We treat mould on historic wall paintings with a low-energy electron beam. Conservation clients order single machines from us, and we need a mobile robot arm that carries the beam head along the wall.

1. Volume is ten a year, each built to order. This is a premium product.
2. From one parking place the beam's centre must reach from 0.8 m to 2.4 m above the floor and sweep at 200 mm/s or more.
3. The arm carries 50 kg on an ISO 9409-1-100-6-M8 flange, head included. The head holds our sealed emitter: body 150 mm in diameter, 340 mm long over 200 mm end flanges, 16 kg.
4. The head must keep its distance from an uneven wall within 1 mm.
5. The robot drives at 0.5 m/s on hard indoor floors sloping up to 1°, and shifts along a wall without turning.
6. Ready to travel, it passes a door 1.1 m wide and 2.0 m high, floor leads trailing. It weighs at most 1,200 kg.
7. It must not tip at full payload anywhere it is allowed to work.
8. The arm's cabinet, the emitter's supply, the chiller and the operator's desk stay outside the room. Leads may cross the floor.
9. It charges from a 230 V, 32 A IEC 60309 socket, also while locked off for service.
10. The beam may run only in a searched, closed room. Any stop, at the robot or the desk, must cut travel, arm and beam.
11. The head comes off whole and goes back without new calibration.
12. We are a machine shop with two fitters. Tooling must pay for itself at our numbers.

**Design reasoning**

**Reach against a narrow base**

The brief pulls two ways. The beam has to cover 1.6 m of height with 50 kg on the flange, yet the whole machine must pass a 1.1 m door. So tipping is the main load case, and I settle the base and the arm together.

A lifting mast with a short arm is the first candidate. It would have to telescope to get under a 2.0 m door, and it would still need a full wrist to follow a curved wall. A six-axis arm does both jobs and folds down. I put the shoulder 1,075 mm above the floor and 175 mm ahead of axis 1, with an 890 mm upper arm and a 1,035 mm forearm.

I check the height range with the flange 1.1 m from axis 1, which puts the wrist centre at 915 mm:
- With the upper arm upright, the elbow stands at 1,965 mm. The forearm covers 740 mm outward and rises 725 mm, so the beam reaches 2.69 m.
- With the upper arm leaning 45° forward, the elbow stands at 1,704 mm, and the forearm hangs almost straight down to 0.67 m.

Folded, the upper arm leans 66° back and the forearm lies level over the deck.

**Eight small wheels**

Shifting sideways without turning needs either steered drive wheels or Mecanum wheels. Steered wheels need a second drive each and scrub the floor when they turn on the spot. I take Mecanum wheels and accept their lower grip.

At the 1,200 kg limit, on the point of tipping, four wheels would leave 11.8 kN on two of them, 5.9 kN each. Near a roller's end one needle bearing carries the whole wheel, and an HK1210 is good for 6.2 kN static. That is too close, and larger rollers would raise the deck. Eight wheels of 203 mm halve the load, and I size the bearings for 3.3 kN.

Two wheels share a rocker that swings ±3°, so each can rise or fall 129 × sin 3° = 6.8 mm. Four rockers on a stiff frame are still one support more than three, so the load on each depends somewhat on the floor.

Each gearmotor gives 57 N m, or 560 N at the tread. Eight give 4.5 kN, while a 1° slope asks 205 N at the 1,200 kg limit. At 53 rpm the robot runs at 0.56 m/s.

**What keeps it upright**

The wheels' half track is 324 mm, but the contact wanders 32 mm along the rollers, so the tipping line lies 292 mm out. Stretched level to the side with 50 kg, I estimate the centre of mass at 311 mm: it would fall over. Outriggers would cure that, but they have to be run out and cleared at every shift along the wall.

I limit the working zone instead. The safety monitor keeps the flange within 1.5 m of axis 1 while the upper arm leans at most 10° forward, and within 1.1 m up to 45°, at 250 mm/s. By estimate the centre of mass then stays within 185 mm, a factor of 292/185 = 1.58. A tilt sensor stops everything at 1.5°.

The two jacks are steadies. Each runs down until it feels 0.5 kN and locks. They stand 292 mm out, on the tipping line itself, and do not widen the base.

**Joints, from shoulder to flange**

I size the joints for the full stretch, although the monitor forbids it. At axis 2 the payload asks 490 N × 2.28 m = 1.1 kN m and the arm's own weight about 1.6 kN m. A 22 N m servo, a 108 to 32 gear pair and a 56 to 1 hollow cycloidal reducer give 4.2 kN m before losses. The reducer carries 3.6 kN m, and I rate the axis at 3.5. Axis 1 uses the same set, and the reducer's 80 mm bore leaves room for the cables. At axis 3 about 1.1 kN m is asked of 1.6.

Axis 4 has a hollow motor and a strain-wave unit, so the wrist's leads pass through the middle. Its crossed rollers take 850 N m of tilt, and I reckon with 740. The forearm tube, 138 mm outside and 120 mm inside at its waist, sees 740 N m / 110,500 mm³ = 7 MPa, so stiffness and casting decide its wall.

Axes 5 and 6 are driven by belts from 80 mm servos in the wrist housing, which keeps the motors out of the fork. With the head held level, axis 5 carries 490 N × 0.35 m = 172 N m of payload against 265 rated. Mitre gears in an oil-filled wrist body turn the drive forward to the flange.

**Iron below, aluminium above**

Weight near the floor helps, and weight at the elbow hurts. Base and column are therefore cast iron, and the castings from the link arm outward are A356-T6. Most are hollow bodies with machined seats at exact distances, and at ten a year sand casting needs only patterns and core boxes. Draft, cores and machined seats shape the nine castings.

The platform's frame is mostly laser-cut S235, with 10 mm inner walls of S355 that carry the rocker pivots. A 40 mm plate spreads the arm's four M20 screws over ten M12. Shafts, hubs and roller cores are turned. The elbow motor's cover, the cable cover and the hose holders are printed in PA12. The roller tread is the one moulded piece: 64 a robot is 640 a year, the one number here that can carry a mould.

**Leads, power and stops**

Twelve leads enter at the base, are clamped behind the connector plate and rise through axis 1. Eight go on inside the link arm. The head's power, data and water run in a separate 68 mm hose and then in a coil beside the forearm, which takes up the wrist's turns.

Battery and charger meet in a fuse block ahead of the main switch, and every load on the battery lies behind it. Locked off, every load on the platform is dead and the battery still charges, so charger, battery and fuse block stay live up to the switch. Arm and beam are then stopped, but their supplies outside the room need locks of their own.

One safety relay reads the stop buttons, scanners, lidars, tilt sensor, jack sensors and the room's door. It cuts wheels, jacks, arm cabinet and emitter supply together. Only the desk can restart.

**Building and reaching it again**

The frame is welded and coated first, then takes rockers, wheels, side covers and electrics. The two fitters build the arm on the bench and lower it on as one unit. Head and hoses come last. The battery lifts out once the front deck is off.

The head hangs on an adapter by four M8 screws. A ring centres it with 0.04 mm of play, and a dowel in a radial slot clocks it within about 0.05°.

**Check against the brief**

- Height 0.8 to 2.4 m: met, 0.67 to 2.69 m. Sweep 200 mm/s: met, 250.
- 50 kg on the ISO flange: met for the drives of axes 2, 3 and 5. Axis 1 lifts nothing on the level, axis 4 has 265 N m for the same 172 when the wrist is bent, and axis 6 holds the load up to 137/490 = 0.28 m off its axis, more than this nearly symmetrical head asks. Axis 4's bearing takes 850 N m against an estimated 740, a thin margin, so forearm and wrist must be weighed. The tilt on the other axes' bearings is still to be checked with their makers. The emitter lies in two 150 mm saddles between its end flanges.
- Stand-off within 1 mm: to be tested. A distance sensor on each side of the head reads the wall 0.44 m from the beam's centre, not at it. The head needs a sensor beside the window, or the arm must scan each strip first.
- 0.5 m/s: met, 0.56. Slope of 1°: met for drive force. Shifting sideways without turning: met by the roller layout, with the grip to be tested.
- Door: height met, 1.75 m. The width is about 1.0 m with the loop of leads on the right, but 1.07 m with the charging lead plugged in, which leaves 3 cm in all. To be tested, with the floor lead laid out behind.
- Mass: about 1,050 kg by estimate, to be weighed.
- Tipping: factor 1.58 on the level by estimate, to be tested, also on the slope. At 1.5° I estimate 0.88 kN m in hand, against 0.4 for starts and stops.
- Supplies outside the room, and charging while locked off: met.
- Closed room and common stop: provided for, to be tested as a whole. Once the door has been open, a button on the robot must confirm the search before the desk can restart.
- Head off whole: met only in part. Four screws free it, but its four leads have no coupling outside the head and must be disconnected inside it. Before release the head's back plate must get plugs for power and data and self-closing couplings for the water, all within the 50 kg. Refitting without calibration: to be tested.
- Tooling: patterns, core boxes and one tread mould, not costed. Whether they pay is open until quotes are set against machining or welding the same pieces at ten a year.

The weak spots are my own trade-offs. Much of the arm's 2.1 m reach may not be used. The robot stops on slopes above 1.5°, so it cannot use ramps. The head has no X-ray hood, so safety rests on the searched, closed room, and a closed door does not stop X-rays. Before release the head needs a lead hood, within the 50 kg and sized for the dose allowed outside the room. It stays open toward the painting, so at each site the actual dose must be measured outside the room, also behind the painted wall, and people kept out wherever it is too high. The floor lead also leaves a narrow shadow in the left lidar's view. Someone could stand there unseen, so before release the left flank needs a second lidar, at its rear, that looks into it. The model still lacks the plugs and couplings on the head's back plate, the lead hood and this second lidar.

design.py (build123d, millimetres) builds the pieces and their assembly, and ends with product, the parts list, where each made piece names the folder of its shop programs. Its other words: bodies: what moves as one, the first standing still; joins: how the copies of a body hold; joints: a tree, each at 0 in the pose drawn; stops: copies that meet at the end of a range; couples: gears, screws, belts and cables; rolls: how it runs on the floor; cables: drawn only; order: each copy with the way it comes from, and how far; show: about six seconds of the product at work; along: threaded on before the wire is fixed; yearly: how many are made in a year; spec: the ratings, loads, sizes and flows of such a product; drives: what moves each axis; tools: tool points with their payload. Part 1 of 6:

FILE: design.py
"""Mobile mural treatment robot: an electron-beam head on a six-axis arm on an eight-wheel Mecanum platform."""

import math
from bisect import bisect
from collections import defaultdict, namedtuple
from contextlib import contextmanager
from functools import cache
from itertools import accumulate

from build123d import *


Bolts = namedtuple("Bolts", "pcd count m start", defaults=[0])
Servo = namedtuple("Servo", "side length flange spigot shaft reach key bolts")
Cycloid = namedtuple("Cycloid", "spigot sunk od flange body length output case_bolts output_bolts ratio")
Wave = namedtuple("Wave", "output case od near far length input bore case_bolts output_bolts input_bolts ratio")
Cased = namedtuple("Cased", "x y length width height angle", defaults=[0])

# Fasteners
PITCH = {3: 0.5, 4: 0.7, 5: 0.8, 6: 1, 8: 1.25, 10: 1.5, 12: 1.75, 16: 2, 20: 2.5}
CLEAR = {3: 3.4, 4: 4.5, 5: 5.5, 6: 6.6, 8: 9, 10: 11, 12: 13.5, 16: 17.5, 20: 22}
HEAD = {3: 5.5, 4: 7, 5: 8.5, 6: 10, 8: 13, 10: 16, 12: 18, 16: 24, 20: 30}
HEX_KEY = {3: 2.5, 4: 3, 5: 4, 6: 5, 8: 6, 10: 8, 12: 10, 16: 14, 20: 17}
FIT = 0.04  # play of a pilot in its bore
PRESS = 0.01  # the mean interference of a bearing's ring (N7 bore, k5 shaft) and of an m6 dowel
RING_PRESS = 0.06  # the interference of a plain ring in its seat
MILLED = 0.13  # further play of a large seat that is circled with an end mill
LEAD = 0.5  # lead-in chamfer; other cut edges that a hand meets are broken 0.3 at the bench before coating, and drawn square
RAMP_ANGLE, REDUCER_RAMP, MOTOR_RAMP, SLEEVE_RAMP = 20, 4, 2, 3  # lead-ins that an O-ring passes: angle and lengths
WASHERS = {5: (5.3, 10, 1), 8: (8.4, 16, 1.6), 12: (13, 24, 2.5), 16: (17, 30, 3)}  # ISO 7089: bore, outside, thickness
DOWEL_D, DOWEL_SLIP, DOWEL_SUNK = 8, 8.05, 10
DOWEL_SLOT = 1  # beside a close pilot a dowel only clocks: it lies in a radial slot, this much longer than wide
SPOT_FACE_D, SPOT_FACE_DEPTH = 16, 2  # the seat of a grease plug's sealing ring, cut under the cast skin

# Arm: lengths and pose
FOOT_Z, SHOULDER_Y, SHOULDER_Z = 500, 175, 575
UPPER_ARM, ELBOW_RISE, FOREARM, FLANGE = 890, 50, 1035, 185
LEAN = 66  # the link arm leans back from upright; the forearm lies level
WORK_ZONES = ((10, 1500), (45, 1100))  # the safety monitor's limits: the link's lean forward of upright, and with it the flange's radius from axis 1

# Platform frame
HALF_L, HALF_W, DECK_Z = 575, 345, 460
SKIN, TOP_T, DECK_T = 4, 15, 2
NOTCH = 60  # half the length of the side notches
SKIRT_W, SKIRT_Z, ARCH_Z, ARCH_R, CUSP_Z = 269, 68, 214, 112, 125
END_SEAM, SIDE_SEAMS, SEAM_GAP = 289, (160, 460), 1.5  # a screwed cover lies between each pair of side seams
SIDE_SCREWS, BACKING_W = [(y, z) for y in (SIDE_SEAMS[0] + 10, SIDE_SEAMS[1] - 10) for z in (240, 430)], 36
LIP, LIP_ANGLE = 24, 45  # the end plate's lower edge is bent under
WALL_X, WALL_T, WALL_Z = 232, 10, 46  # inner walls
WINDOW_Y, WINDOW_Z, JACK_WAY_Z = (200, 430), 335, 410
GROMMETS = (14, 5, SKIN), (34, 24, WALL_T)  # hole, bore, panel
ROOF_Z, SHELF_Z, SHELF_T, SHELF_END = 222, 175, 5, 515
BELLY_T, BELLY_Y = 3, (-525, -270, -100, 100, 270, 525)
DOOR_W, DOOR_Z, DOOR_H, DOOR_GAP = 372, 352, 176, 1.5
LATCH_X, HINGE_DZ = 148, 55
SCANNER_W, SCANNER_Z, SCANNER_H, SCANNER_Y, SCANNER_BOLTS = 120, 126, 128, 585, (56, 76)
HOIST_X, HOIST_Z = 264, 428
SWIVEL_HOIST_RING_D = 12  # bolt thread
SWIVEL_HOIST_RING_L = 18  # bolt below the seat
SWIVEL_HOIST_RING_FOOT = 32  # foot diameter
SWIVEL_HOIST_RING_BODY = 19  # collar height
SWIVEL_HOIST_RING_BAR = 12  # bail bar
SWIVEL_HOIST_RING_EYE = 36  # clear width in the bail
SWIVEL_HOIST_RING_H = 85  # height above the seat
RADIO_X, RADIO_Z, RADIO_PITCH = 206, 168, 60
REAR_BUTTONS, FRONT_BUTTONS, BUTTON_Z, BUTTON_HOLE = (-410, -320), (255, 385), 372, 22.3  # stop button, lamp
CORNER_Y, CORNER_Z = 548, 433
INLET_Y, INLET_Z, INLET_PITCH, INLET_HOLE = -215, 308, 68, 58  # the main switch has the same cut-out, at the front left
RESET_AT, BEAM_KEY_AT = (320, 300), (400, 300)  # beside the main switch; neither starts anything, which only the desk outside the room can
LIDAR_Y, LIDAR_Z, LIDAR_OUT, LIDAR_SCREW_Z, LIDAR_PITCH = 538, 198, 42, 288, 40
JACK_X, JACK_BOX, JACK_Z, JACK_T, JACK_PITCH = 292, 100, (75, 214), 10, 74
JACK_CLEAR, JACK_STROKE = 62, 80  # the raised foot stands JACK_CLEAR off the floor
JACK_FOOT_R, JACK_SENSOR_Z, JACK_SENSOR_GAP, JACK_SENSOR_L = 40, JACK_CLEAR + 5, 2, 60  # a sensor in the inner wall sees the raised foot's rim
PLATE_W, PLATE_L, PLATE_T = 460, 640, FOOT_Z - DECK_Z
PLATE_BOLTS = [(sx * 208, y) for sx in (1, -1) for y in (-295, -100, 0, 100, 295)]
DECK_SCREWS = [(sx * x, y) for sx in (1, -1) for x, y in ((331, 82), (331, 320), (331, 500), (150, 558))]
CLAMPS, CLAMP_SIZES = [(318, -375), (-294, -535)], [(42, 44), (55, 70)]  # the hose that each is drawn shut on, and its height
DECK_HOISTS, PLATE_HOISTS = [(sx * 272, -105) for sx in (1, -1)], [(sx * 188, 238) for sx in (1, -1)]
SIGN_X, SIGN_Y, SIGN_L, SIGN_H, SIGN_FOOT, SIGN_LEAN, SIGN_T = 318, -175, 280, 175, 75, 10, 3
SIGN_SCREWS = [(258, -290), (258, -200)]
TIES, TIE_Y = [(-55, 441), (14, 436), (66, 440)], -638  # on the leads that hang behind the deck: x and z

# Electrics on the shelves
DRIVERS = [Cased(x, -200, 50, 150, 110) for x in (-135, -45, 45, 135)]
COMPUTER, CONVERTER = Cased(-95, -400, 140, 110, 60), Cased(25, -400, 60, 110, 45)
BATTERY, FUSES = Cased(0, 425, 200, 320, 225, 90), Cased(0, 365, 50, 120, 18, 90)  # the battery lifts out when the front deck is off; the fuses sit on it
CHARGER, RELAY, JACK_DRIVER = Cased(-94, 245, 170, 100, 70), Cased(57, 245, 112, 100, 110), Cased(148, 245, 50, 100, 45)
FEED, CONTACTOR, DRIVE_FUSES = Cased(-110, 125, 50, 100, 18, 90), Cased(100, 145, 45, 80, 75, 90), Cased(0, -310, 36, 160, 18, 90)
BRANCHES, TILT = Cased(-60, -495, 36, 120, 18, 90), Cased(0, 125, 60, 40, 25)
BOARD_AT, BOARD_SIZE, BOARD_T, BOARD_LIFT = (120, -400), (100, 130), 1.6, 10
BOARD_SCREWS = [(x, y) for x in (45, -45) for y in (60, 0, -60)]
BOARD_PLUGS = {**{f"brakes {k + 1}": (-38, y) for k, y in enumerate((39, 13, -13, -39))},
               **{name: (38, y) for name, y in (("green lamps", 47), ("release 1", 30), ("feedback", 13), ("release 2", -13), ("red lamps", -30), ("supply", -47))}}
EARTH_STUD = (208, -150)
EAR = 9  # a case's screws stand this far outside it
SHELF_NOTCH = (300, 34)  # the wheels' leads rise here

# Wheels
WHEEL_R, WHEEL_X, WHEEL_HALF = 101.5, 324, 51.5
BOGIE_Y, BOGIE_ARM, ROCK = 326, 129, 3
ROLLERS, ROLLER_AT, ROLLER_R, ROLLER_END_R, ROLLER_HALF = 8, 80, 21.5, 14.5, 50
CORE_R, CORE_END_R, CORE_BORE = 15, 10.5, 13  # under a tread of Shore 55 D
AXLE_D, AXLE_HALF, AXLE_THREAD, NUT_SEAT, NUT_POCKET = 8, 66, 12, 56, 20
NEEDLES, ROLLER_SEAT = (12, 16, 10), 11.5  # HK1210, 6.2 kN static: near a roller's end one bears the wheel's 3.3 kN alone
THRUST_WASHER, THRUST_SEAT, RACE_D = (12.2, 18, 2), 1, 11.97  # the washers are captive in the core's ends
RACE_HALF = ROLLER_HALF - THRUST_SEAT + THRUST_WASHER[2] + 0.2
DISC_R, DISC_IN, DISH_R, DISH_FLOOR_R, DISH_Z = 98.5, 30, 60, 47, 25
ROLLER_NOTCHES = ((36, RACE_HALF), (43, 41))  # width, and end along the roller
HUB_D, HUB_HALF, HUB_PILOT, HUB_END, HUB_BOLTS = 84, 18, 46, 28, Bolts(66, 6, 8, 30)
HUB_DOWEL = (-HUB_BOLTS.pcd / 2, 0)  # one dowel, through the hub opposite its keyway, clocks both discs
WHEEL_BORE, WHEEL_KEY, WHEEL_KEY_TO = 30, 8, 18.3
ROCKER_X, ROCKER_T, ROCKER_R = 246, 20, 50
GEARBOX_D, GEARBOX_L, GEARBOX_NOSE, GEARBOX_BOLTS = 90, 95, 60, Bolts(76, 4, 8, 45)
PIVOT_D, BUSH_D, BUSH_FLANGE, PIVOT_L, PIVOT_PILOT, PIVOT_BOLTS = 35, 41, 4, 92, 56, Bolts(80, 4, 10, 45)
PIVOT_FLANGE, BUSH_PRESS = 15, 0.08  # the bushes are sized with a mandrel once they are in
PIN_FLANGE_D, PIN_FLANGE_T, PIN_FLATS, PIN_ROOT, PIN_SCREWS = 80, 12, 48, 1, (24, 56)  # the flats pass between the two wheels

# Motors and reducers
MAIN_SERVO = Servo(150, 245, 16, 130, 32, 58, 10, Bolts(165, 4, 10, 45))
ELBOW_SERVO = Servo(130, 210, 14, 110, 24, 50, 8, Bolts(145, 4, 8, 45))
WRIST_SERVO = Servo(80, 150, 9, 70, 16, 31, 5, Bolts(90, 4, 5, 45))
MAIN = Cycloid(284, 25, 350, 30, 290, 75, 250, Bolts(318, 16, 12, 11.25), Bolts(200, 12, 16, 15), 56)
ELBOW = Cycloid(180, 28, 228, 22, 184, 60, 156, Bolts(208, 16, 8, 11.25), Bolts(120, 12, 12, 15), 161)
WAVE_40 = Wave(108, 128, 160, 25, 37, 55, 56, 36, Bolts(145, 12, 6, 15), Bolts(84, 8, 8, 22.5), Bolts(46, 6, 4), 100)
A4_WAVE = Wave(118, 140, 175, 18, 32, 78, 56, 36, Bolts(158, 12, 6, 15), Bolts(88, 12, 6, 15), Bolts(46, 6, 4), 100)  # its bearing takes 850 N m of tilt; forearm, wrist and 50 kg ask 740
WAVE_32 = Wave(88, 104, 136, 18, 28, 46, 54, 20, Bolts(122, 12, 5, 15), Bolts(44, 6, 8), Bolts(45, 6, 4), 100)
FACE_RING, FACE_GROOVE = (92, 3), (4, 2.3)  # O-ring under the outputs of axes 2 and 3: bore and cord; width and depth
RECESS = 5  # a cycloidal output sinks this far into its link
WAVE_RECESS = 3
MODULE, GEAR_TEETH, PINION_TEETH, BACKLASH = 2.5, 108, 32, 0.12
GEAR_SEAT, GEAR_FACE, GEAR_PILOT, GEAR_BORE, GEAR_BOLTS = 35, (46, 70), 116, 80, Bolts(98, 6, 8)  # from the reducer's seat
MOTOR_OFFSET = MODULE * (GEAR_TEETH + PINION_TEETH) / 2
MOTOR_SEAT, SHAFT_SHOULDER = 163, 8  # from the reducer's seat; from the motor's face
COUPLING_D, COUPLING_HUB, COUPLING_HEX = 60, 44, 38  # between the elbow's motor and its reducer
COUPLING_PLUG, COUPLING_END, COUPLING_SCREWS = (36, 44), (78, 104), (22, 92)  # from the motor's face

# Base, from its foot
BASE_H, BASE_R, BASE_TOP_R, BASE_WALL, BASE_WEB = 172, 174, 152, 14, 27
FEET, FOOT_H, FOOT_R = (350, 330), 42, 40
BOX_W, BOX_H, BOX_FOOT_Y, BOX_FRONT_Y, BOX_SLOPE, BOX_WALL = 340, 244, -352, -196, 10, 9
NECK_W, NECK_H = 200, 140  # between box and drum
PANEL, PANEL_UP, PANEL_T, PANEL_SCREWS = (326, 226), 128, 4, (306, 206)
PLUG_AT, PLUG_BOLTS, PLUG_HOLE = (-62, -18), (32, 130), (36, 112)  # bulkhead housing of size 24B
EARTH_AT, DATA_AT = (-125, -62), (-125, -20)
HARNESS_CLAMP = (-50, -236, 16)  # takes the harness's pull off the connector
HARNESS = (12, 7, 12, 7, 9, 6, 6, 5, 7, 6, 7, 6)  # the power and the encoder lead of each axis in turn
INSERT_D, INSERT_L, INSERT_PCD = 56.5, 24, 40  # the clamp squeezes a slit rubber insert, with a hole for each lead
BASE_EARTH = (40, -250, 16)
SLEEVE_D, SLEEVE_BORE, SLEEVE_BOLTS = 75, 67, Bolts(104, 4, 5, 45)
SLEEVE_GROOVE = (9, 12, 71.9)  # for a 72 x 2 O-ring: from, to, diameter
BASE_RING, SUMP_D, SUMP_DEPTH = (160, 3), 150, 3  # axis 1's old grease sinks through the reducer into a sump inside this O-ring
DRAIN_AT, DRAIN_SEAT, DRAIN_Z, DRAIN_D = 69, 149, 156, 8.5  # from the sump to a plug in the left side: two radii, height, bore

# Column, from the axis 1 reducer's seat
COLUMN_Z = FOOT_Z + BASE_H - RECESS + MAIN.length
A2_Z, A2_SEAT_X, A2_MOTOR_ANGLE = FOOT_Z + SHOULDER_Z - COLUMN_Z, 60, 155
DRUM_R, DRUM_H, CHAMBER_R, CHAMBER_H, PINION_ROOM = 178, 108, 144, 86, 52
A2_MOTOR = (SHOULDER_Y + MOTOR_OFFSET * math.cos(math.radians(A2_MOTOR_ANGLE)), A2_Z + MOTOR_OFFSET * math.sin(math.radians(A2_MOTOR_ANGLE)))
PAD_X, PAD_Y, PAD_Z, PAD_SIZE = 186, (-68, 68), 44, 52
LUG_Y, LUG_Z, LUG_X = (-40, -14), (248, 290), 122
FRONT_LUG = (170, 222, 6, 26, 22)  # y from and to, z from and to, half width
SEAL_D, SEAL_H = 95, 10
CABLE_COVER = [(-84, 114, 8), (72, 114, 8), (72, 176, 8), (14, 236, 8), (-48, 236, 8)]  # y, z, corner
CABLE_COVER_H, CABLE_COVER_SCREWS = 84, [(-70, 126), (59, 126), (-38, 223), (8, 223)]
A1_PLUGS, A1_PLUG_Z, A2_PLUGS = [(x, -72) for x in (106, -106)], 102.5, [(SHOULDER_Y, A2_Z + dz) for dz in (112, -112)]  # axis 1: fill and vent; axis 2: fill and drain

# Link arm: X along it, Y along its axes, Z across
LINK_IN = (A2_SEAT_X + MAIN.length - RECESS, 190)
LINK_R, LINK_POCKET, LINK_FLOOR, LINK_OUT = (145, 104), (124, 88), (160, 216), (268, 266)
LINK_SLANT = (8, -14)  # the rims of the two pockets
LINK_ROWS = [(20, 138, 262, -138, 138, 5), (150, 146, 290, -124, 124, 4.5), (260, 166, 298, -112, 112, 4), (450, 188, 300, -104, 104, 4), (660, 197, 299, -99, 99, 4), (790, 197, 286, -98, 98, 4.5), (880, 197, 262, -98, 98, 5)]
LINK_WALL, LINK_FACE, LINK_BLEND = 11, 303, 4
LINK_STRIP, LINK_WINDOWS, WINDOW, LID, LID_PITCH = (135, 700, 100), (240, 660), (56, 32), (92, 52), 72
LINK_BRACKETS, LINK_BRACKET_PITCH, LINK_BRACKET_OFF, HOLDER_SPREAD = (150, 562), 56, 24, 76
LINK_PLUGS, GREASE_WELL = ((0, 0), (34, 0)), 16  # they meet the grease ports in the reducers' outputs
GUIDE_H, GUIDE_SCREWS = 52, [(-8, -18), (-8, 18)]
LINK_GROOVES = (280, 540, 22, 10, 3)  # from, to, off the middle, width, depth
LINK_EARS, LINK_EAR_OFF, LINK_EAR_D = (350, 465), 58, 26  # bosses on both edges of the strip

# Arm housing, from the elbow axis
A3_SEAT_X, SEAM_X, ARM_DRUM_R = LINK_IN[1] + RECESS - ELBOW.length, -30, 114
ARM_REAR, ARM_COVER_Y, ARM_LOW, ARM_HIGH, ARM_WALL = -162, 124, -131, 116, 10
NOSE_Y, NOSE_R, NOSE_BORE = 250, 92, 122
NOSE_ROWS = [(50, -112, 112, -24, 92, 3.5, 0), (128, -104, 122, -28, 94, 3, 0), (195, -58, 138, -82, 92, 2.3, 0), (NOSE_Y, ELBOW_RISE - NOSE_R, ELBOW_RISE + NOSE_R, -NOSE_R, NOSE_R, 2, 0)]
RAIL_Y, RAIL_X, RAIL_Z, RAIL_W, POST_X, POST_H = (-92, 92), (-26, 104), 142, 30, (-8, 86), 44
MOTOR_COVER_L = 232
MOTOR_COVER_SCREWS = [(y, z) for y in (ARM_REAR + 24, ARM_COVER_Y - 24) for z in (ARM_LOW + 24, ARM_HIGH - 24)]
MOTOR_COVER_VENTS, VENT_D = [(SEAM_X - 14, z) for z in (-43, -107)], 8  # in its rear wall: x and z
ARM_PLUG_AT, ARM_PLUG_Y, ARM_PLUG_BOSS = (84, 44), -116, 48  # an inspection plug: the housing is dry, the reducer being sealed
HARNESS_IN, MOTOR_WAY, MOTOR_WAY_D = (156, 56), (-104, 0), 36  # the elbow motor's 26 mm plugs pass
A4_PLATE_AT, A4_PLATE, A4_PLATE_PITCH, A4_WINDOW = (90, -22), (44, 76), 60, 40  # axis 4's two sockets, under the motor cover
A4_WAY, A4_WAY_D = (90, 40), 25  # its flying leads come out here; their 16 mm plugs pass

# Axis 4 drive, along the forearm from the elbow axis
A4_OUT, BAND_END, BAND_REAR, SHIELD_T = 358, 353, 208, 12
STATOR_D, STATOR_Y, STATOR_L, ROTOR_BORE, ROTOR_SHAFT, ROTOR_HOLLOW, ROTOR_END = 100, 270, 30, 62, 60, 54, 178
SHIELD_BOLTS, BRAKE_BOLTS, BRAKE_D, BRAKE_L = Bolts(111, 6, 4, 30), Bolts(88, 3, 4, 60), 98, 20
READER_X, READER_PITCH, ENCODER_Y = 50, 20, 182
LINER_BOLTS, LINER_FLANGE = Bolts(44, 3, 4), 4
MARK_D, MARK_DEPTH = 3, 0.5  # two dimples line up where axis 4 is mastered

# Forearm and wrist; the wrist's pieces have X forward and Y along axis 5
TUBE_Y, TUBE_FLANGE_R, TUBE_FLANGE_T, TUBE_R, TUBE_WAIST, TUBE_BORE = (370, 712), 88, 14, 75, 69, 120
TUBE_BOLTS, TUBE_PILOT, TUBE_LEAN = Bolts(154, 8, 8, 30), 130, 9  # the screws lean outward, so that a straight driver clears the tube and its far flange
RIB_AT, RIB_R, RIB_Y = 67, 11, (TUBE_Y[0] + 45, TUBE_Y[1] - 95)  # four beads along the tube
GUIDE_AT, GUIDE_ANGLE, GUIDE_SEAT, GUIDE_PITCH = 644, 37, 80, 26
WRIST_REAR, WRIST_MOUTH, MOUTH_FLATS, WRIST_PILOT_H = TUBE_Y[1] - FOREARM, 120, 92, 3
SOCKET_PLATE_D, SOCKET_PLATE_T, SOCKET_PLATE_PITCH, WRIST_SOCKETS = 116, 2, 108, (22, 92)  # the wrist's four leads part here
WRIST_ROWS = [(WRIST_REAR, -88, 88, -88, 88, 2), (-285, -93, 93, -85, 85, 2.5), (-225, -95, 95, -84, 84, 3), (-140, -94, 94, -85, 85, 3.2), (-50, -92, 92, -78, 78, 3.2)]
CHEEK_R, CHEEK_IN, CHEEK_OUT, CHEEK_SEAT, CHEEK_WELL, CROTCH_X = 90, 61, 100, 80, 166, -98
BELT_PITCH, SMALL_PULLEY, LARGE_PULLEY, CROSS_PULLEY, BELT_Y = 5, 30, 40, 28, 122
A5_MOTOR_X, A6_MOTOR_X = -174.8, -262.5  # for belts of 525 and 670 mm
MOTOR_WINDOW, MOTOR_PLATE, MOTOR_PLATE_T, MOTOR_PLATE_SCREWS = (88, 86), (84, 120), 5, (56, 104)
COVER_END, COVER_HALF, COVER_H, COVER_WALL, COVER_SEAT, COVER_SLOPE = {1: -250, -1: -316}, 72, 39, 4, 8, {1: 26, -1: 8}
COVER_SCREWS = {1: [(x, s * z) for s in (1, -1) for x, z in ((-72, 72), (-239, 30))], -1: [(x, s * z) for s in (1, -1) for x, z in ((-72, 72), (-205, 64))]}
HAND_R, HAND_HALF, HAND_BORE, HAND_NOSE_R = 80, 58, 100, 70
HAND_MARKS, HAND_MARK_D, HAND_MARK_Z = [(-38, -30), (-38, 30)], 8, 62  # gauge holes on both sides
FLANK_POCKET, FLANK_FLOOR = (-296, -222, 52), 76  # cast into both flanks of the wrist housing: from, to, width
A6_OUT = 162
HAND_ROWS = [(0, -52, 52, -76, 76, 3.5), (60, -55, 55, -75, 75, 3), (86, -57.5, 57.5, -73, 73, 2.4), (118, -67, 67, -70, 70, 2), (A6_OUT - WAVE_32.far, -HAND_NOSE_R, HAND_NOSE_R, -HAND_NOSE_R, HAND_NOSE_R, 2)]
MITRE_TEETH, MITRE_BACK, MITRE_BORE, SHIM = 20, 45, 16, 0.5  # a shim behind each gear sets the mesh
OIL_PLUG_Z, OIL_RING, OIL_RING_SEAT, OIL_RING_SUNK = 78, 2, 2.8, 0.8  # the gears run in 0.3 l of ISO VG 150; O-rings lie in the bores' chamfers
MITRE_RING = (27, 3)  # an O-ring in the mitre shaft's flange keeps the oil out of the reducer's hollow input: bore and cord
CROSS_SEAL, CROSS_SEAL_Y = (18, 30, 7), 79
WET_BEARING, DRY_BEARING, CROSS_COLLAR = (20, 37, 9), (17, 35, 10), 24  # an open 6904 in the oil, and a sealed, greased 6003 beside the belt
TRUNNION_BOLTS, TRUNNION_END, CAP_BEARING_Y, NOSE_BEARING_X = Bolts(113, 8, 5, 22.5), 104, 80, 56
NOSE_BEARING, NOSE_SHOULDER, NOSE_ROOM, MITRE_SHOULDER = (30, 62, 16), 56, 70, 37  # a 6206, which asks for a shaft shoulder of 35.6; the mitre gear passes its seat
CAP_BEARING, FLOAT = (50, 80, 16), 1.5  # the reducers alone locate axes 5 and 6: the outer rings of 6010 and 6206 slide, with this much room
RING_SHARE, BALL_SHARE, RING_GAP = 0.32, 0.3, 0.3  # a ball bearing's inner ring and balls, as shares of outside less bore, and the gap round them
TOOL_FLANGE_D, TOOL_BOLTS, TOOL_PILOT, TOOL_PIN_ANGLE = 125, Bolts(100, 6, 8), 63, 90  # ISO 9409-1-100-6-M8
TOOL_RECESS = 14  # the standard's 6 mm stay free above the screw heads in it

# Tool, from the flange: Z forward, Y up
ADAPTER_T, BACK, BACK_T = 10, (610, 205), 10
BACK_HOLES = [(sx * x, y) for sx in (1, -1) for x, y in ((135, 0), (135, 62), (135, -62), (82, 32), (82, -32))]
LEAD_HOLE, LEAD_SPREAD, BEAM_LAMP_AT = BACK_HOLES[0], 7, (270, 62)  # the gland of the tool's four leads, and the lamp
ADAPTER_EARS, HEAD_SCREWS, HEAD_POCKET, CENTRING = (70, 204), (44, 176), 14.5, (-4, 16)  # the head comes off the adapter whole
SENSOR_HUB = Cased(0, 158, 30, 60, 16)  # on the upright
BACK_ROWS = [(sx * x, y) for sx in (1, -1) for x in (185, 200, 215, 230) for y in range(-92, 93, 46)]
BACK_TAB, UPRIGHT_HOLES = 350, [(x, s * y) for s in (1, -1) for x in (14, -14) for y in (119, 137)]
UPRIGHT, UPRIGHT_SCREWS, CAMERA_ARM, CAMERA_Z, CAMERA_PITCH = (70, 519), (0, 144), 225, 205, 30
SIDE_ARM, SIDE_ARM_T, SIDE_ARM_SCREWS, RANGER_Z = (300, 458, 70, 200), 6, [(x, y) for x in (315, 338) for y in (-15, 15)], 165
EMITTER_Z, EMITTER_D, EMITTER_L, SADDLE_X, SADDLE_T, SADDLE_FOOT, SADDLE_PITCH = 166, 150, 340, 108, 16, 140, 172
SADDLE_BAND, SADDLE_EAR, SADDLE_FILLET = 12, 45, 6  # a cap's band, the top of its ears, and the blend between them
WATER_PITCH, TOOL_LEADS = 110, (10, 8, 8, 8)  # the leads: supply, water in, data, water out

# Dress pack
HOSE_D, HOLDER_H, HOLDER_R, HOLDER_T, HOLDER_PITCH, BRACKET_T = 68, 52, 50, 32, 86, 6
HOSE_GRIP, HOSE_RIB, HOSE_RIB_PITCH, HOSE_TAIL = 1, (63, 3), 14, 40  # a closed holder pinches the hose, and two ribs (bore, width) lie in its corrugations; its ends' overhang
HOSE_LOOP, PROTECTOR = [(306, 60, 842), (342, 175, 895), (390, 150, 1000)], (84, 36)  # 595 mm between column and link, of which axis 2 takes up 510; the wear ring on it
SHELF_HOLDERS, DRESS_PLATE = [(12, -140), (12, 120), (132, 120)], (-44, 186, -162, 140)
COLUMN_HOLDERS, COLUMN_BRACKET_Y, COLUMN_BRACKET_Z = (282, 405), -112, 108
COIL_AT, COIL_R, COIL_PITCH, COIL_TURNS = (-135, 222, 63), 30, 36, 8.5  # from the elbow axis: the tool's leads are coiled beside the forearm

UP = (Align.CENTER, Align.CENTER, Align.MIN)
DOWN = (Align.CENTER, Align.CENTER, Align.MAX)
FLIP = Rot(180, 0, 0)
X, Y, Z = Vector(1, 0, 0), Vector(0, 1, 0), Vector(0, 0, 1)
CUT = Mode.SUBTRACT


# ---------------------------------------------------------------- places, sketches and holes

def frame(origin, z, x):
    return Plane(origin, x_dir=x, z_dir=z).location


def polar(r, angle):
    return r * math.cos(math.radians(angle)), r * math.sin(math.radians(angle))


def spots(points, z=0, on=Location(), flip=False):
    """Places at (x, y) points of a frame; flip turns them over."""
    return [on * Pos(x, y, z) * (FLIP if flip else Location()) for x, y in points]


def ring(bolts, z=0, on=Location(), flip=False):
    return spots([polar(bolts.pcd / 2, bolts.start + 360 * k / bolts.count) for k in range(bolts.count)], z, on, flip)


def corners(dx, dy, x=0, y=0):
    return [(x + sx * dx / 2, y + sy * dy / 2) for sx in (1, -1) for sy in (1, -1)]


def pair(dx, dy, x=0, y=0):
    return [(x + s * dx / 2, y + s * dy / 2) for s in (1, -1)]


def outline(points, on=Location()):
    """A face through (x, y) or (x, y, corner radius)."""
    face = Face(Wire.make_polygon([p[:2] for p in points]))
    for p in points:
        if len(p) > 2 and p[2]:
            face = face.fillet_2d(p[2], [face.vertices().sort_by_distance((p[0], p[1], 0))[0]])
    return on * (face if face.normal_at().Z > 0 else -face)


def oblong(x0, x1, y0, y1, r=0, on=Location()):
    return outline([(x0, y0, r), (x1, y0, r), (x1, y1, r), (x0, y1, r)], on)


def disc(r, on=Location()):
    return on * Face(Wire.make_circle(r))


def profile(points, on=Location()):
    """The half section of a turned shape, through (r, z) or (r, z, chamfer)."""
    out = []
    for before, p, after in zip(points[-1:] + points, points, points[1:] + points):
        here = Vector(p[0], 0, p[1])
        out += [here + (Vector(q[0], 0, q[1]) - here).normalized() * p[2] for q in (before, after)] if len(p) > 2 else [here]
    return on * Face(Wire.make_polygon(out))


def turn(points, on=Location(), mode=Mode.ADD):
    revolve(profile(points, on), Axis(on), mode=mode)


def rod(d, z0, z1, on=Location(), mode=Mode.ADD):
    with Locations(on * Pos(0, 0, min(z0, z1))):
        Cylinder(d / 2, abs(z1 - z0), align=UP, mode=mode)


def block(x0, x1, y0, y1, z0, z1, mode=Mode.ADD):
    with Locations(((x0 + x1) / 2, (y0 + y1) / 2, (z0 + z1) / 2)):
        Box(abs(x1 - x0), abs(y1 - y0), abs(z1 - z0), mode=mode)


def drill(places, d, depth):
    with Locations(*places):
        Cylinder(d / 2, depth, align=DOWN, mode=CUT)


def tap(places, m, depth):
    """Blind threads, each with its core hole and the drill's point."""
    core, end = (m - PITCH[m]) / 2, depth + 3 * PITCH[m]
    hole = Solid.revolve(profile([(0, 0), (m / 2, 0), (m / 2, -depth), (core, -depth), (core, -end), (0, -end - core * math.tan(math.radians(20)))]), 360, Axis.Z)
    with Locations(*places):
        add(hole, mode=CUT)


def dowel_slot(at, depth):
    """A slot from z = depth down to 0, pointing at the Z axis."""
    with BuildSketch() as slot:
        with Locations(at):
            SlotCenterToCenter(DOWEL_SLOT, DOWEL_SLIP, rotation=math.degrees(math.atan2(at[1], at[0])))
    extrude(slot.sketch, depth, mode=CUT)


def seat(d, depth, on=Location(), lead=LEAD, angle=45):
    """A bore with a lead-in, sunk from the frame's origin."""
    turn([(0, 0), (d / 2 + lead * math.tan(math.radians(angle)), 0), (d / 2, -lead), (d / 2, -depth), (0, -depth)], on, CUT)


def face_groove(on, o_ring=FACE_RING):
    r, (width, depth) = sum(o_ring) / 2, FACE_GROOVE
    turn([(r - width / 2, 0), (r + width / 2, 0), (r + width / 2, -depth), (r - width / 2, -depth)], on, CUT)


def bent(path, t, radius):
    """The section of a bent sheet; the metal lies left of the path, which turns left only."""
    points = [Vector(*p) for p in path]
    sides = [Z.cross(b - a).normalized() for a, b in zip(points, points[1:])]
    inner = [p + (a + b) * (t / (1 + a.dot(b))) for p, a, b in zip(points, sides[:1] + sides, sides + sides[-1:])]
    bend = lambda row, r: [(p.X, p.Y, r if 0 < k < len(row) - 1 else 0) for k, p in enumerate(row)]
    return outline(bend(points, radius + t) + bend(inner, radius)[::-1])


def gear_outline(teeth, z):
    """Involute teeth of 20 degrees, one of them on +X."""
    pitch, pressure = MODULE * teeth / 2, math.radians(20)
    base, root, tip = pitch * math.cos(pressure), pitch - 1.25 * MODULE, pitch + MODULE
    involute = lambda a: math.tan(a) - a
    half = lambda r: math.degrees((math.pi * MODULE / 2 - BACKLASH) / (2 * pitch) + involute(pressure) - involute(math.acos(min(base / r, 1))))
    edges = []
    for k in range(teeth):
        at = lambda r, side, k=k: (*polar(r, 360 * k / teeth + side * half(r)), z)
        edges += [Edge.make_three_point_arc(at(root, -1), at(pitch, -1), at(tip, -1)), Edge.make_line(at(tip, -1), at(tip, 1)),
                  Edge.make_three_point_arc(at(tip, 1), at(pitch, 1), at(root, 1)), Edge.make_line(at(root, 1), at(root, -1, k + 1))]
    return Face(Wire(edges))


# ---------------------------------------------------------------- sculpted bodies

def section(x, y0, y1, z0, z1, n, mid, slope):
    """The outline across X: y0 to y1 wide at height mid, z0 to z1 high; n is 2 for an ellipse, 6 nearly square."""
    y, half, edges = (y0 + y1) / 2, (y1 - y0) / 2, []
    for high in (z1 - mid, z0 - mid):
        lean = slope * abs(high)
        turns = [k * math.pi / 400 for k in range(401)]
        rise = [abs(math.sin(t)) ** (2 / n) if 0 < k < 400 else 0 for k, t in enumerate(turns)]
        fine = [Vector(x, y + (half - lean * r) * math.copysign(abs(math.cos(t)) ** (2 / n), math.cos(t)), mid + high * r) for t, r in zip(turns, rise)]
        run = [0, *accumulate((b - a).length for a, b in zip(fine, fine[1:]))]
        marks = [(bisect(run, s := run[-1] * k / 12) - 1, s) for k in range(1, 12)]
        points = [fine[0], *(fine[i] + (fine[i + 1] - fine[i]) * ((s - run[i]) / (run[i + 1] - run[i])) for i, s in marks), fine[-1]]
        ways = [Vector(0, -lean, way * high).normalized() * (run[-1] / 12) for way in (1, -1)]
        edges.append(Edge.make_spline(points, ways, parameters=list(range(13)), scale=False))
    return Wire(edges)


def even(rows, count=12):
    """Rows at even steps, on curves that pass through the given ones and never overshoot them."""
    steps = [b[0] - a[0] for a, b in zip(rows, rows[1:])]
    rates = [[(v - u) / h for u, v in zip(a, b)] for a, b, h in zip(rows, rows[1:], steps)]
    slopes = [rates[0], *([2 * p * q / (p + q) if p * q > 0 else 0 for p, q in zip(a, b)] for a, b in zip(rates, rates[1:])), rates[-1]]
    out = []
    for i in range(count):
        s, k = i * sum(steps) / (count - 1), 0
        while k < len(steps) - 1 and s > steps[k]:
            s, k = s - steps[k], k + 1
        t, h = s / steps[k], steps[k]
        out.append([(1 + 2 * t) * (1 - t) ** 2 * a + t * (1 - t) ** 2 * h * p + t * t * (3 - 2 * t) * b + t * t * (t - 1) * h * q for a, b, p, q in zip(rows[k], rows[k + 1], slopes[k], slopes[k + 1])])
    return out


def body(rows, wall=0, on=Location(), draft=1.5):
    """A smooth solid along X through rows (x, y0, y1, z0, z1, n), parted at z = 0; with wall, the room inside it."""
    rows = [(x, y0 + wall, y1 - wall, z0 + wall, z1 - wall, n, 0) for x, y0, y1, z0, z1, n, *_ in rows]
    return Solid.make_loft([section(*row, math.tan(math.radians(draft))).moved(on) for row in even(rows)])


def drafted(shape, z0, z1, on=Location(), draft=1.5):
    """A prism from z0 to z1 that is widest at the parting z = 0; shape(inset) gives its outline."""
    levels = sorted({z0, z1} | ({0} if z0 < 0 < z1 else set()))
    loft([on * Pos(0, 0, z) * shape(abs(z) * math.tan(math.radians(draft))) for z in levels], ruled=True)


# ---------------------------------------------------------------- platform frame

SIDE = frame((0, 0, 0), X, Y)  # sketches in y and z
WALL_OUT, INNER_L, INNER_W, UNDER_TOP = WALL_X + WALL_T, HALF_L - SKIN, HALF_W - SKIN, DECK_Z - TOP_T
WHEEL_Y = [s * BOGIE_Y + t * BOGIE_ARM for s in (-1, 1) for t in (-1, 1)]
RADIO_SCREWS = [p for s in (1, -1) for p in pair(0, RADIO_PITCH, s * RADIO_X, RADIO_Z)]
LIP_PATH = [(0, DECK_Z), (0, SKIRT_Z), (LIP * math.sin(math.radians(LIP_ANGLE)), SKIRT_Z - LIP * math.cos(math.radians(LIP_ANGLE)))]


def ears(unit):
    return corners(unit.length - 60, unit.width + 2 * EAR) if unit.length > 100 else pair(0, unit.width + 2 * EAR)


def footing(unit, z):
    return Pos(unit.x, unit.y, z) * Rot(0, 0, unit.angle)


def end_plate(radios):
    """X across, Y up, Z outward from the outer face."""
    with BuildPart() as plate:
        extrude(frame((-END_SEAM, 0, 0), X, -Z) * bent(LIP_PATH, SKIN, SKIN), 2 * END_SEAM, dir=X)
        for s in (1, -1):
            block(s * SKIRT_W, s * END_SEAM, 0, ARCH_Z, -40, 1, CUT)
        extrude(oblong(-DOOR_W / 2, DOOR_W / 2, DOOR_Z - DOOR_H / 2, DOOR_Z + DOOR_H / 2, 4), -SKIN, mode=CUT)
        block(-SCANNER_W / 2, SCANNER_W / 2, SCANNER_Z, SCANNER_Z + SCANNER_H, -SKIN, 0, CUT)
        drill(spots(pair(2 * HOIST_X, 0, 0, HOIST_Z)), CLEAR[12], SKIN)
        if radios:
            drill(spots(RADIO_SCREWS), CLEAR[4], SKIN)
            drill(spots(pair(2 * RADIO_X, 0, 0, RADIO_Z)), 11, SKIN)
    return plate.part


def make_rear_plate():
    return end_plate(True)


def make_front_plate():
    return end_plate(False)  # like the rear


def make_corner_plate():
    with BuildPart() as plate:
        extrude(oblong(END_SEAM, HALF_W, ARCH_Z, DECK_Z), SKIN)
    return plate.part


def side_plate(buttons, cut_out=False, switches=()):
    """A screwed cover; X along the platform from its middle, Y up."""
    near, far = BOGIE_Y - BOGIE_ARM, BOGIE_Y + BOGIE_ARM
    with BuildPart() as plate:
        with BuildSketch():
            add(oblong(SIDE_SEAMS[0] + SEAM_GAP, SIDE_SEAMS[1] - SEAM_GAP, ARCH_Z, DECK_Z))
            add(oblong(near, far, CUSP_Z, ARCH_Z))
            with Locations((near, ARCH_Z - ARCH_R), (far, ARCH_Z - ARCH_R)):
                Circle(ARCH_R, mode=CUT)
        extrude(amount=SKIN)
        drill(spots([*((abs(y), BUTTON_Z) for y in buttons), *switches], SKIN), BUTTON_HOLE, SKIN)
        drill(spots(SIDE_SCREWS, SKIN), CLEAR[4], SKIN)
        if cut_out:
            drill(spots([(-INLET_Y, INLET_Z)], SKIN), INLET_HOLE, SKIN)
            drill(spots(corners(INLET_PITCH, INLET_PITCH, -INLET_Y, INLET_Z), SKIN), 4, SKIN)
    return plate.part


def make_inlet_side_plate():
    return side_plate(REAR_BUTTONS, True)


def make_switch_side_plate():
    return side_plate(REAR_BUTTONS, True, (RESET_AT, BEAM_KEY_AT))  # front left


def make_side_plate():
    return side_plate(FRONT_BUTTONS)


def side_corner(lidar):
    with BuildPart() as plate:
        extrude(oblong(SIDE_SEAMS[1], INNER_L, ARCH_Z, DECK_Z), SKIN)
        drill(spots([(CORNER_Y, CORNER_Z)], SKIN), 12.5, SKIN)
        if lidar:
            drill(spots(pair(LIDAR_PITCH, 0, LIDAR_Y, LIDAR_SCREW_Z), SKIN), 4, SKIN)
            drill(spots([(LIDAR_Y, LIDAR_SCREW_Z + 35)], SKIN), GROMMETS[0][0], SKIN)
    return plate.part


def make_lidar_side_plate():
    return side_corner(True)


def make_corner_side_plate():
    return side_corner(False)


def make_notch_side_plate():
    with BuildPart() as plate:
        extrude(oblong(NOTCH, SIDE_SEAMS[0], ARCH_Z, DECK_Z), SKIN)
    return plate.part


def make_backing_strip():
    """Behind a side seam, which is its x = 0; the cover is screwed to it."""
    with BuildPart() as strip:
        extrude(oblong(-BACKING_W / 2, BACKING_W / 2, ROOF_Z + SKIN, UNDER_TOP), SKIN)
        drill(spots(SIDE_SCREWS[:2], SKIN, Pos(-SIDE_SEAMS[0], 0)), 4, SKIN)
    return strip.part


def make_inner_wall():
    """X along the platform, Y up. The top of each gearbox's arch stops the rocker."""
    arch = GEARBOX_D / 2 + 3
    top = WHEEL_R + BOGIE_ARM * math.sin(math.radians(ROCK)) + GEARBOX_D / 2
    with BuildPart() as wall:
        with BuildSketch():
            add(outline([(-INNER_L + 30, WALL_Z), (INNER_L - 30, WALL_Z), (INNER_L, WALL_Z + 30), (INNER_L, UNDER_TOP), (-INNER_L, UNDER_TOP), (-INNER_L, WALL_Z + 30)]))
            with Locations([(y, top - 100) for y in WHEEL_Y]):
                SlotOverall(200, 2 * arch, rotation=90, mode=CUT)
            with Locations([(s * y, WINDOW_Z) for s in (1, -1) for y in WINDOW_Y]):
                RectangleRounded(180, 150, 30, mode=CUT)
            with Locations((0, JACK_WAY_Z)):
                Circle(GROMMETS[1][0] / 2, mode=CUT)
        extrude(amount=WALL_T)
        for s in (1, -1):
            drill(spots([(s * BOGIE_Y, WHEEL_R)], WALL_T), PIVOT_PILOT + 0.3, WALL_T)
            drill(ring(PIVOT_BOLTS, WALL_T, Pos(s * BOGIE_Y, WHEEL_R)), PIVOT_BOLTS.m, WALL_T)
        drill(spots([(0, JACK_SENSOR_Z)], WALL_T), 12, WALL_T)  # M12 x 1
        tap([frame((y, WALL_Z, WALL_T / 2), -Y, X) for y in BELLY_Y], 5, 12)
    return wall.part


def make_bulkhead():
    with BuildPart() as plate:
        with BuildSketch():
            add(oblong(-WALL_X, WALL_X, WALL_Z + 10, UNDER_TOP))
            add(oblong(-150, 150, 220, 390, 40), mode=CUT)
            add(oblong(-120, 120, 90, 150, 25), mode=CUT)
        extrude(amount=WALL_T)
    return plate.part


def make_notch_plate():
    with BuildPart() as plate:
        extrude(oblong(WALL_OUT, INNER_W, ARCH_Z, UNDER_TOP), SKIN)
    return plate.part


def make_well_roof():
    with BuildPart() as plate:
        extrude(oblong(WALL_OUT, INNER_W, NOTCH + SKIN, INNER_L), SKIN)
    return plate.part


def make_top_plate():
    with BuildPart() as plate:
        with BuildSketch():
            Rectangle(2 * INNER_W, 2 * INNER_L)
            with Locations(pair(2 * INNER_W, 0)):
                Rectangle(2 * (INNER_W - WALL_OUT), 2 * NOTCH, mode=CUT)
            with Locations(pair(0, 624)):
                RectangleRounded(366, 464, 20, mode=CUT)
        extrude(amount=TOP_T)
        drill(spots(PLATE_BOLTS + DECK_HOISTS, TOP_T), 12, TOP_T)
        drill(spots([(s * x, s * y) for s in (1, -1) for x, y in DECK_SCREWS] + SIGN_SCREWS, TOP_T), 5, TOP_T)
        drill(spots(CLAMPS, TOP_T), 8, TOP_T)
    return plate.part


def shelf(side, units):
    with BuildPart() as plate:
        extrude(oblong(-WALL_X, WALL_X, *sorted((side * (NOTCH + WALL_T), side * SHELF_END))), SHELF_T)
        drill([place for unit in units for place in spots(ears(unit), 0, footing(unit, SHELF_T))], 5, SHELF_T)
        if side < 0:
            extrude(oblong(-SHELF_NOTCH[0] / 2, SHELF_NOTCH[0] / 2, -NOTCH - WALL_T - SHELF_NOTCH[1], 0, 8), SHELF_T, mode=CUT)
            drill(spots(BOARD_SCREWS, SHELF_T, Pos(*BOARD_AT)), 3, SHELF_T)
            drill(spots([EARTH_STUD], SHELF_T), 5, SHELF_T)
    return plate.part


def make_rear_shelf():
    return shelf(-1, [*DRIVERS, COMPUTER, CONVERTER, DRIVE_FUSES, BRANCHES])


def make_front_shelf():
    return shelf(1, [BATTERY, CHARGER, FEED, CONTACTOR, RELAY, JACK_DRIVER, TILT])


def make_scanner_shelf():
    with BuildPart() as plate:
        extrude(oblong(-SCANNER_W / 2 + 0.5, SCANNER_W / 2 - 0.5, -55, 58, 6), SKIN)
        drill(spots(corners(*SCANNER_BOLTS), SKIN), CLEAR[5], SKIN)
    return plate.part


def make_jack_box():
    with BuildPart() as tube:
        with BuildSketch():
            RectangleRounded(JACK_BOX, JACK_BOX, 8)
            RectangleRounded(JACK_BOX - 8, JACK_BOX - 8, 4, mode=CUT)
        extrude(amount=JACK_Z[1] - JACK_Z[0])
    return tube.part

def make_jack_plate():
    with BuildPart() as plate:
        Box(JACK_BOX, 2 * NOTCH, JACK_T, align=UP)
        drill(spots([(0, 0)], JACK_T), 62, JACK_T)
        drill(spots(corners(JACK_PITCH, JACK_PITCH), JACK_T), 8, JACK_T)
    return plate.part


def make_belly_pan():
    with BuildPart() as pan:
        extrude(oblong(-WALL_OUT - 3, WALL_OUT + 3, -INNER_L + 26, INNER_L - 26, 10), BELLY_T)
        drill(spots([(s * (WALL_X + WALL_T / 2), y) for s in (1, -1) for y in BELLY_Y], BELLY_T), CLEAR[5], BELLY_T)
    return pan.part


def deck_sheet(side):
    with BuildPart() as sheet:
        with BuildSketch():
            add(oblong(-HALF_W, HALF_W, *sorted((side * NOTCH, side * HALF_L)), 3))
            RectangleRounded(PLATE_W + 3, PLATE_L + 3, 3, mode=CUT)
        extrude(amount=DECK_T)
        drill(spots([(x, side * y) for x, y in DECK_SCREWS], DECK_T), CLEAR[5], DECK_T)
        if side < 0:
            drill(spots(SIGN_SCREWS, DECK_T), CLEAR[5], DECK_T)
            drill(spots(CLAMPS, DECK_T), CLEAR[8], DECK_T)
            drill(spots(DECK_HOISTS, DECK_T), CLEAR[12], DECK_T)
    return sheet.part


def make_rear_deck():
    return deck_sheet(-1)


def make_front_deck():
    return deck_sheet(1)


def make_door():
    with BuildPart() as door:
        with BuildSketch():
            RectangleRounded(DOOR_W - 2 * DOOR_GAP, DOOR_H - 2 * DOOR_GAP, 3)
        extrude(amount=-SKIN)
        drill(spots([(LATCH_X, 0)]), BUTTON_HOLE, SKIN)
    return door.part


def make_door_stop():
    with BuildPart() as strip:
        Box(30, 120, SKIN, align=DOWN)
    return strip.part


def make_hoist_pad():
    """Welded into the corner of end plate, top plate and inner wall."""
    with BuildPart() as pad:
        Box(2 * (HOIST_X - WALL_OUT), 2 * (UNDER_TOP - HOIST_Z), TOP_T, align=UP)
        drill([Pos(0, 0, TOP_T)], 12, TOP_T)
    return pad.part


def make_lidar_bracket():
    """X outward from the side plate, Y up from its underside."""
    high = LIDAR_SCREW_Z - LIDAR_Z
    with BuildPart() as bracket:
        extrude(Pos(0, 0, -32) * bent([(0, high + 12), (0, 0), (LIDAR_OUT + 32, 0)], SKIN, SKIN), 64)
        drill([frame((SKIN, high, z), X, Y) for z, _ in pair(LIDAR_PITCH, 0)], CLEAR[4], SKIN)
        drill([frame((LIDAR_OUT, SKIN, z), Y, X) for z, _ in pair(LIDAR_PITCH, 0)], CLEAR[4], SKIN)
    return bracket.part


SIGN_PATH = [(-SIGN_FOOT, 0), (0, 0), polar(SIGN_H, 90 + SIGN_LEAN)]


def make_sign():
    """X outward, Y up from the deck."""
    with BuildPart() as sign:
        extrude(Pos(0, 0, -SIGN_L / 2) * bent(SIGN_PATH, SIGN_T, SIGN_T), SIGN_L)
        drill([frame((x - SIGN_X, SIGN_T, SIGN_Y - y), Y, X) for x, y in SIGN_SCREWS], CLEAR[5], SIGN_T)
        extrude(oblong(-2 * SIGN_FOOT, 10, -10, 18, 0, Rot(0, 0, SIGN_LEAN) * Pos(0, 0, SIGN_Y - DECK_HOISTS[0][1] + 55)), -SIGN_L, mode=CUT)  # clears the hoist ring
    return sign.part


def make_mounting_plate():
    with BuildPart() as plate:
        with BuildSketch():
            RectangleRounded(PLATE_W, PLATE_L, 6)
        extrude(amount=PLATE_T)
        drill(spots(PLATE_BOLTS, PLATE_T), CLEAR[12], PLATE_T)
        drill(spots(PLATE_BOLTS, PLATE_T), 20.5, 13)
        drill(spots(corners(*FEET), PLATE_T), 20, PLATE_T)
        tap(spots(PLATE_HOISTS, PLATE_T), 12, 22)
    return plate.part


# ---------------------------------------------------------------- rockers and wheels

def make_rocker():
    with BuildPart() as rocker:
        with BuildSketch():
            SlotCenterToCenter(2 * BOGIE_ARM, 2 * ROCKER_R)
        extrude(amount=ROCKER_T)
        seat(PIVOT_D, ROCKER_T, Pos(0, 0, ROCKER_T), PIN_ROOT + LEAD)
        drill(spots(corners(*PIN_SCREWS), ROCKER_T), 8, ROCKER_T)
        for s in (1, -1):
            seat(GEARBOX_NOSE, ROCKER_T, Pos(s * BOGIE_ARM, 0, ROCKER_T))
            drill(ring(GEARBOX_BOLTS, ROCKER_T, Pos(s * BOGIE_ARM, 0)), CLEAR[GEARBOX_BOLTS.m], ROCKER_T)
    return rocker.part


PIVOT_END = -PIVOT_L - 2 * BUSH_FLANGE - 0.8  # the end float takes up the rocker plate's tolerance


def pivot_blank():
    r, rim, top = PIVOT_D / 2 - 0.025, PIN_FLANGE_D / 2, ROCKER_T + PIN_FLANGE_T
    with BuildPart() as pin:
        turn([(0, PIVOT_END), (r, PIVOT_END, 1), (r, ROCKER_T), (rim, ROCKER_T), (rim, top, 1), (0, top)])
        fillet(pin.edges().filter_by(GeomType.CIRCLE).filter_by_position(Axis.Z, ROCKER_T - LEAD, ROCKER_T + LEAD).sort_by(SortBy.RADIUS)[0], PIN_ROOT)
        tap([Pos(0, 0, PIVOT_END) * FLIP], 10, 20)
    return pin.part


def make_pivot_pin():
    """From the rocker's inner face. Four M8 draw its flange onto the rocker with 100 kN: the joint opens at 1.4 kN m, and the wheels ask 0.5."""
    with BuildPart() as pin:
        add(pivot_blank())
        for s in (1, -1):
            block(s * PIN_FLATS / 2, s * PIN_FLANGE_D, -PIN_FLANGE_D, PIN_FLANGE_D, ROCKER_T, ROCKER_T + PIN_FLANGE_T, CUT)
        drill(spots(corners(*PIN_SCREWS), ROCKER_T + PIN_FLANGE_T), CLEAR[8], PIN_FLANGE_T)
    return pin.part


def make_pivot_housing():
    """From the wall's outer face."""
    bore, back = (BUSH_D - BUSH_PRESS) / 2, -WALL_T - PIVOT_FLANGE
    with BuildPart() as housing:
        turn([(bore, 0, LEAD), (PIVOT_PILOT / 2, 0, LEAD), (PIVOT_PILOT / 2, -WALL_T), (50, -WALL_T), (50, back, 1), (30, back), (30, -PIVOT_L, 1), (bore, -PIVOT_L, LEAD)])
        drill(ring(PIVOT_BOLTS, -WALL_T), CLEAR[PIVOT_BOLTS.m], PIVOT_FLANGE)
    return housing.part


JACK_FOOT_H = 20


def make_jack_foot():
    """Its sole is z = 0."""
    with BuildPart() as foot:
        turn([(0, 0), (JACK_FOOT_R, 0, 2), (JACK_FOOT_R, 10), (24, JACK_FOOT_H), (0, JACK_FOOT_H)])
        drill([FLIP], CLEAR[8], JACK_FOOT_H)
        drill([FLIP], 15, 9)
    return foot.part


def make_end_washer():
    with BuildPart() as washer:
        turn([(CLEAR[10] / 2, 0), (22, 0), (22, 5, 1), (CLEAR[10] / 2, 5)])
    return washer.part


def roller_frame(k, hand):
    """Roller k of a wheel about Z: X points away from the wheel's axis, Z along the roller."""
    return Rot(0, 0, 360 * k / ROLLERS) * Pos(ROLLER_AT, 0, 0) * Rot(-45 * hand, 0, 0)


def disc_blank():
    with BuildPart() as blank:
        turn([(HUB_PILOT / 2, HUB_HALF, LEAD), (52, HUB_HALF), (56, DISC_IN), (DISC_R, DISC_IN), (DISC_R, WHEEL_HALF, 1.5), (DISH_R, WHEEL_HALF), (DISH_R - 3, WHEEL_HALF - 3), (DISH_FLOOR_R, DISH_Z), (HUB_PILOT / 2, DISH_Z)])
    return blank.part


def wheel_disc(hand):
    with BuildPart() as notch:
        for width, end in ROLLER_NOTCHES:
            with BuildSketch(Plane.XY.offset(end)):
                with Locations((20, 0)):
                    SlotCenterToCenter(40, width)
            extrude(amount=-end)
        rod(AXLE_D + 0.1, ROLLER_HALF, NUT_SEAT)
        rod(NUT_POCKET, NUT_SEAT, NUT_SEAT + 30)
    with BuildPart() as side:
        add(disc_blank())
        with Locations(*[roller_frame(k, hand) for k in range(ROLLERS)]):
            add(notch.part, mode=CUT)
        drill(ring(HUB_BOLTS, DISH_Z), CLEAR[HUB_BOLTS.m], DISH_Z - HUB_HALF)
        dowel_slot(HUB_DOWEL, DISH_Z)
    return side.part


def make_right_hand_disc():
    return wheel_disc(1)


def make_left_hand_disc():
    return wheel_disc(-1)


def make_hub():
    pilot = (HUB_PILOT - FIT) / 2
    with BuildPart() as hub:
        turn([(WHEEL_BORE / 2, -HUB_END, LEAD), (pilot, -HUB_END, LEAD), (pilot, -HUB_HALF), (HUB_D / 2, -HUB_HALF, LEAD), (HUB_D / 2, HUB_HALF, LEAD), (pilot, HUB_HALF), (pilot, HUB_END, LEAD), (WHEEL_BORE / 2, HUB_END, LEAD)])
        block(0, WHEEL_KEY_TO, -WHEEL_KEY / 2, WHEEL_KEY / 2, -HUB_END, HUB_END, CUT)
        drill(ring(HUB_BOLTS, HUB_HALF), HUB_BOLTS.m, 2 * HUB_HALF)
        drill(spots([HUB_DOWEL], HUB_HALF), DOWEL_D, 2 * HUB_HALF)
    return hub.part


def barrel(r, end_r):
    with BuildPart() as solid:
        with BuildSketch(Plane.XZ):
            with BuildLine():
                ThreePointArc((end_r, -ROLLER_HALF), (r, 0), (end_r, ROLLER_HALF))
                Polyline((end_r, ROLLER_HALF), (0, ROLLER_HALF), (0, -ROLLER_HALF), (end_r, -ROLLER_HALF))
            make_face()
        revolve(axis=Axis.Z)
    return solid.part


def make_roller_core():
    with BuildPart() as core:
        add(barrel(CORE_R, CORE_END_R))
        rod(CORE_BORE, -ROLLER_HALF, ROLLER_HALF, mode=CUT)
        for end in (Location(), FLIP):
            seat(THRUST_WASHER[1] - RING_PRESS, THRUST_SEAT, end * Pos(0, 0, ROLLER_HALF), 0.3)
            seat(NEEDLES[1] - PRESS, ROLLER_SEAT - THRUST_SEAT, end * Pos(0, 0, ROLLER_HALF - THRUST_SEAT), 0.3)
    return core.part


def make_roller_tyre():
    with BuildPart() as tyre:
        add(barrel(ROLLER_R, ROLLER_END_R))
        add(barrel(CORE_R, CORE_END_R), mode=CUT)
    return tyre.part


def make_roller_spacer():
    """The needles' hardened race; it takes the nuts' squeeze between the discs."""
    bore = (AXLE_D + 0.1) / 2
    with BuildPart() as spacer:
        turn([(bore, -RACE_HALF), (RACE_D / 2, -RACE_HALF, LEAD), (RACE_D / 2, RACE_HALF, LEAD), (bore, RACE_HALF)])
    return spacer.part


def make_roller_axle():
    with BuildPart() as axle:
        turn([(0, -AXLE_HALF), (AXLE_D / 2, -AXLE_HALF, 0.8), (AXLE_D / 2, AXLE_HALF, 0.8), (0, AXLE_HALF)])
    return axle.part


# ---------------------------------------------------------------- base and column

BOX_FACE = Pos(0, BOX_FOOT_Y, 0) * Rot(90 - BOX_SLOPE, 0, 0) * Pos(0, PANEL_UP, 0)  # the connector plate's seat
BASE_CEILING = BASE_H - BASE_WEB
BOX_OPENING = (PANEL_SCREWS[0] - 26, PANEL_SCREWS[1] - 26)
DRAIN = frame((-DRAIN_SEAT, 0, DRAIN_Z), -X, Y)


def box_rear(z):
    return BOX_FOOT_Y + z * math.tan(math.radians(BOX_SLOPE))


@cache
def base_outside():
    with BuildPart() as base:
        revolve(outline([(0, 0), (BASE_R + 32, 0), (BASE_R + 31, 22, 4), (BASE_R + 2, 26, 14), (BASE_R - 6, 90, 120), (BASE_TOP_R + 1, 140, 60), (BASE_TOP_R, BASE_H), (0, BASE_H)], Plane.XZ.location), Axis.Z)
        for x, y in corners(*FEET):
            foot = Pos(x, y, 0) * Rot(0, 0, math.degrees(math.atan2(y, x)))
            drafted(lambda i: oblong(-110, FOOT_R - i, i - FOOT_R, FOOT_R - i, FOOT_R - 4 - i), 0, FOOT_H, foot, 5)
            fillet([edge for edge in base.edges(Select.NEW) if edge.center().Z > 0.01], 8)
        loft([oblong(i - BOX_W / 2, BOX_W / 2 - i, box_rear(z), BOX_FRONT_Y - i, 6, Pos(0, 0, z)) for z, i in ((0, 0), (BOX_H, BOX_H / 60))], ruled=True)
        drafted(lambda i: oblong(i - NECK_W / 2, NECK_W / 2 - i, BOX_FRONT_Y - 12 + i, -70 - i), 0, NECK_H)
    return base.part


@cache
def base_room():
    w, front = BOX_W / 2 - BOX_WALL - 4, BOX_FRONT_Y - BOX_WALL - 4
    with BuildPart() as room:
        turn([(0, 0), (BASE_R - BASE_WALL, 0), (BASE_R - BASE_WALL - 6, 88), (BASE_TOP_R - BASE_WALL, BASE_CEILING - 6), (BASE_TOP_R - BASE_WALL - 6, BASE_CEILING), (0, BASE_CEILING)])
        rod(SLEEVE_D - 5, 0, BASE_H)
        side = [(box_rear(12) + 12, 12, 6), (front, 12, 6), (front, BOX_H - BOX_WALL, 6), (box_rear(BOX_H - BOX_WALL) + 12, BOX_H - BOX_WALL, 6)]
        extrude(outline(side, SIDE), w, both=True)
        extrude(oblong(front - 20, -90, 12, NECK_H - BASE_WALL, 0, SIDE), NECK_W / 2 - BASE_WALL - 2, both=True)
        extrude(oblong(-BOX_OPENING[0] / 2, BOX_OPENING[0] / 2, -BOX_OPENING[1] / 2, BOX_OPENING[1] / 2, 12, BOX_FACE), -20)
        for boss in (HARNESS_CLAMP, BASE_EARTH):
            turn([(0, -5), (16, -5), (13, 0), (0, 0)], Pos(boss), CUT)
    return room.part
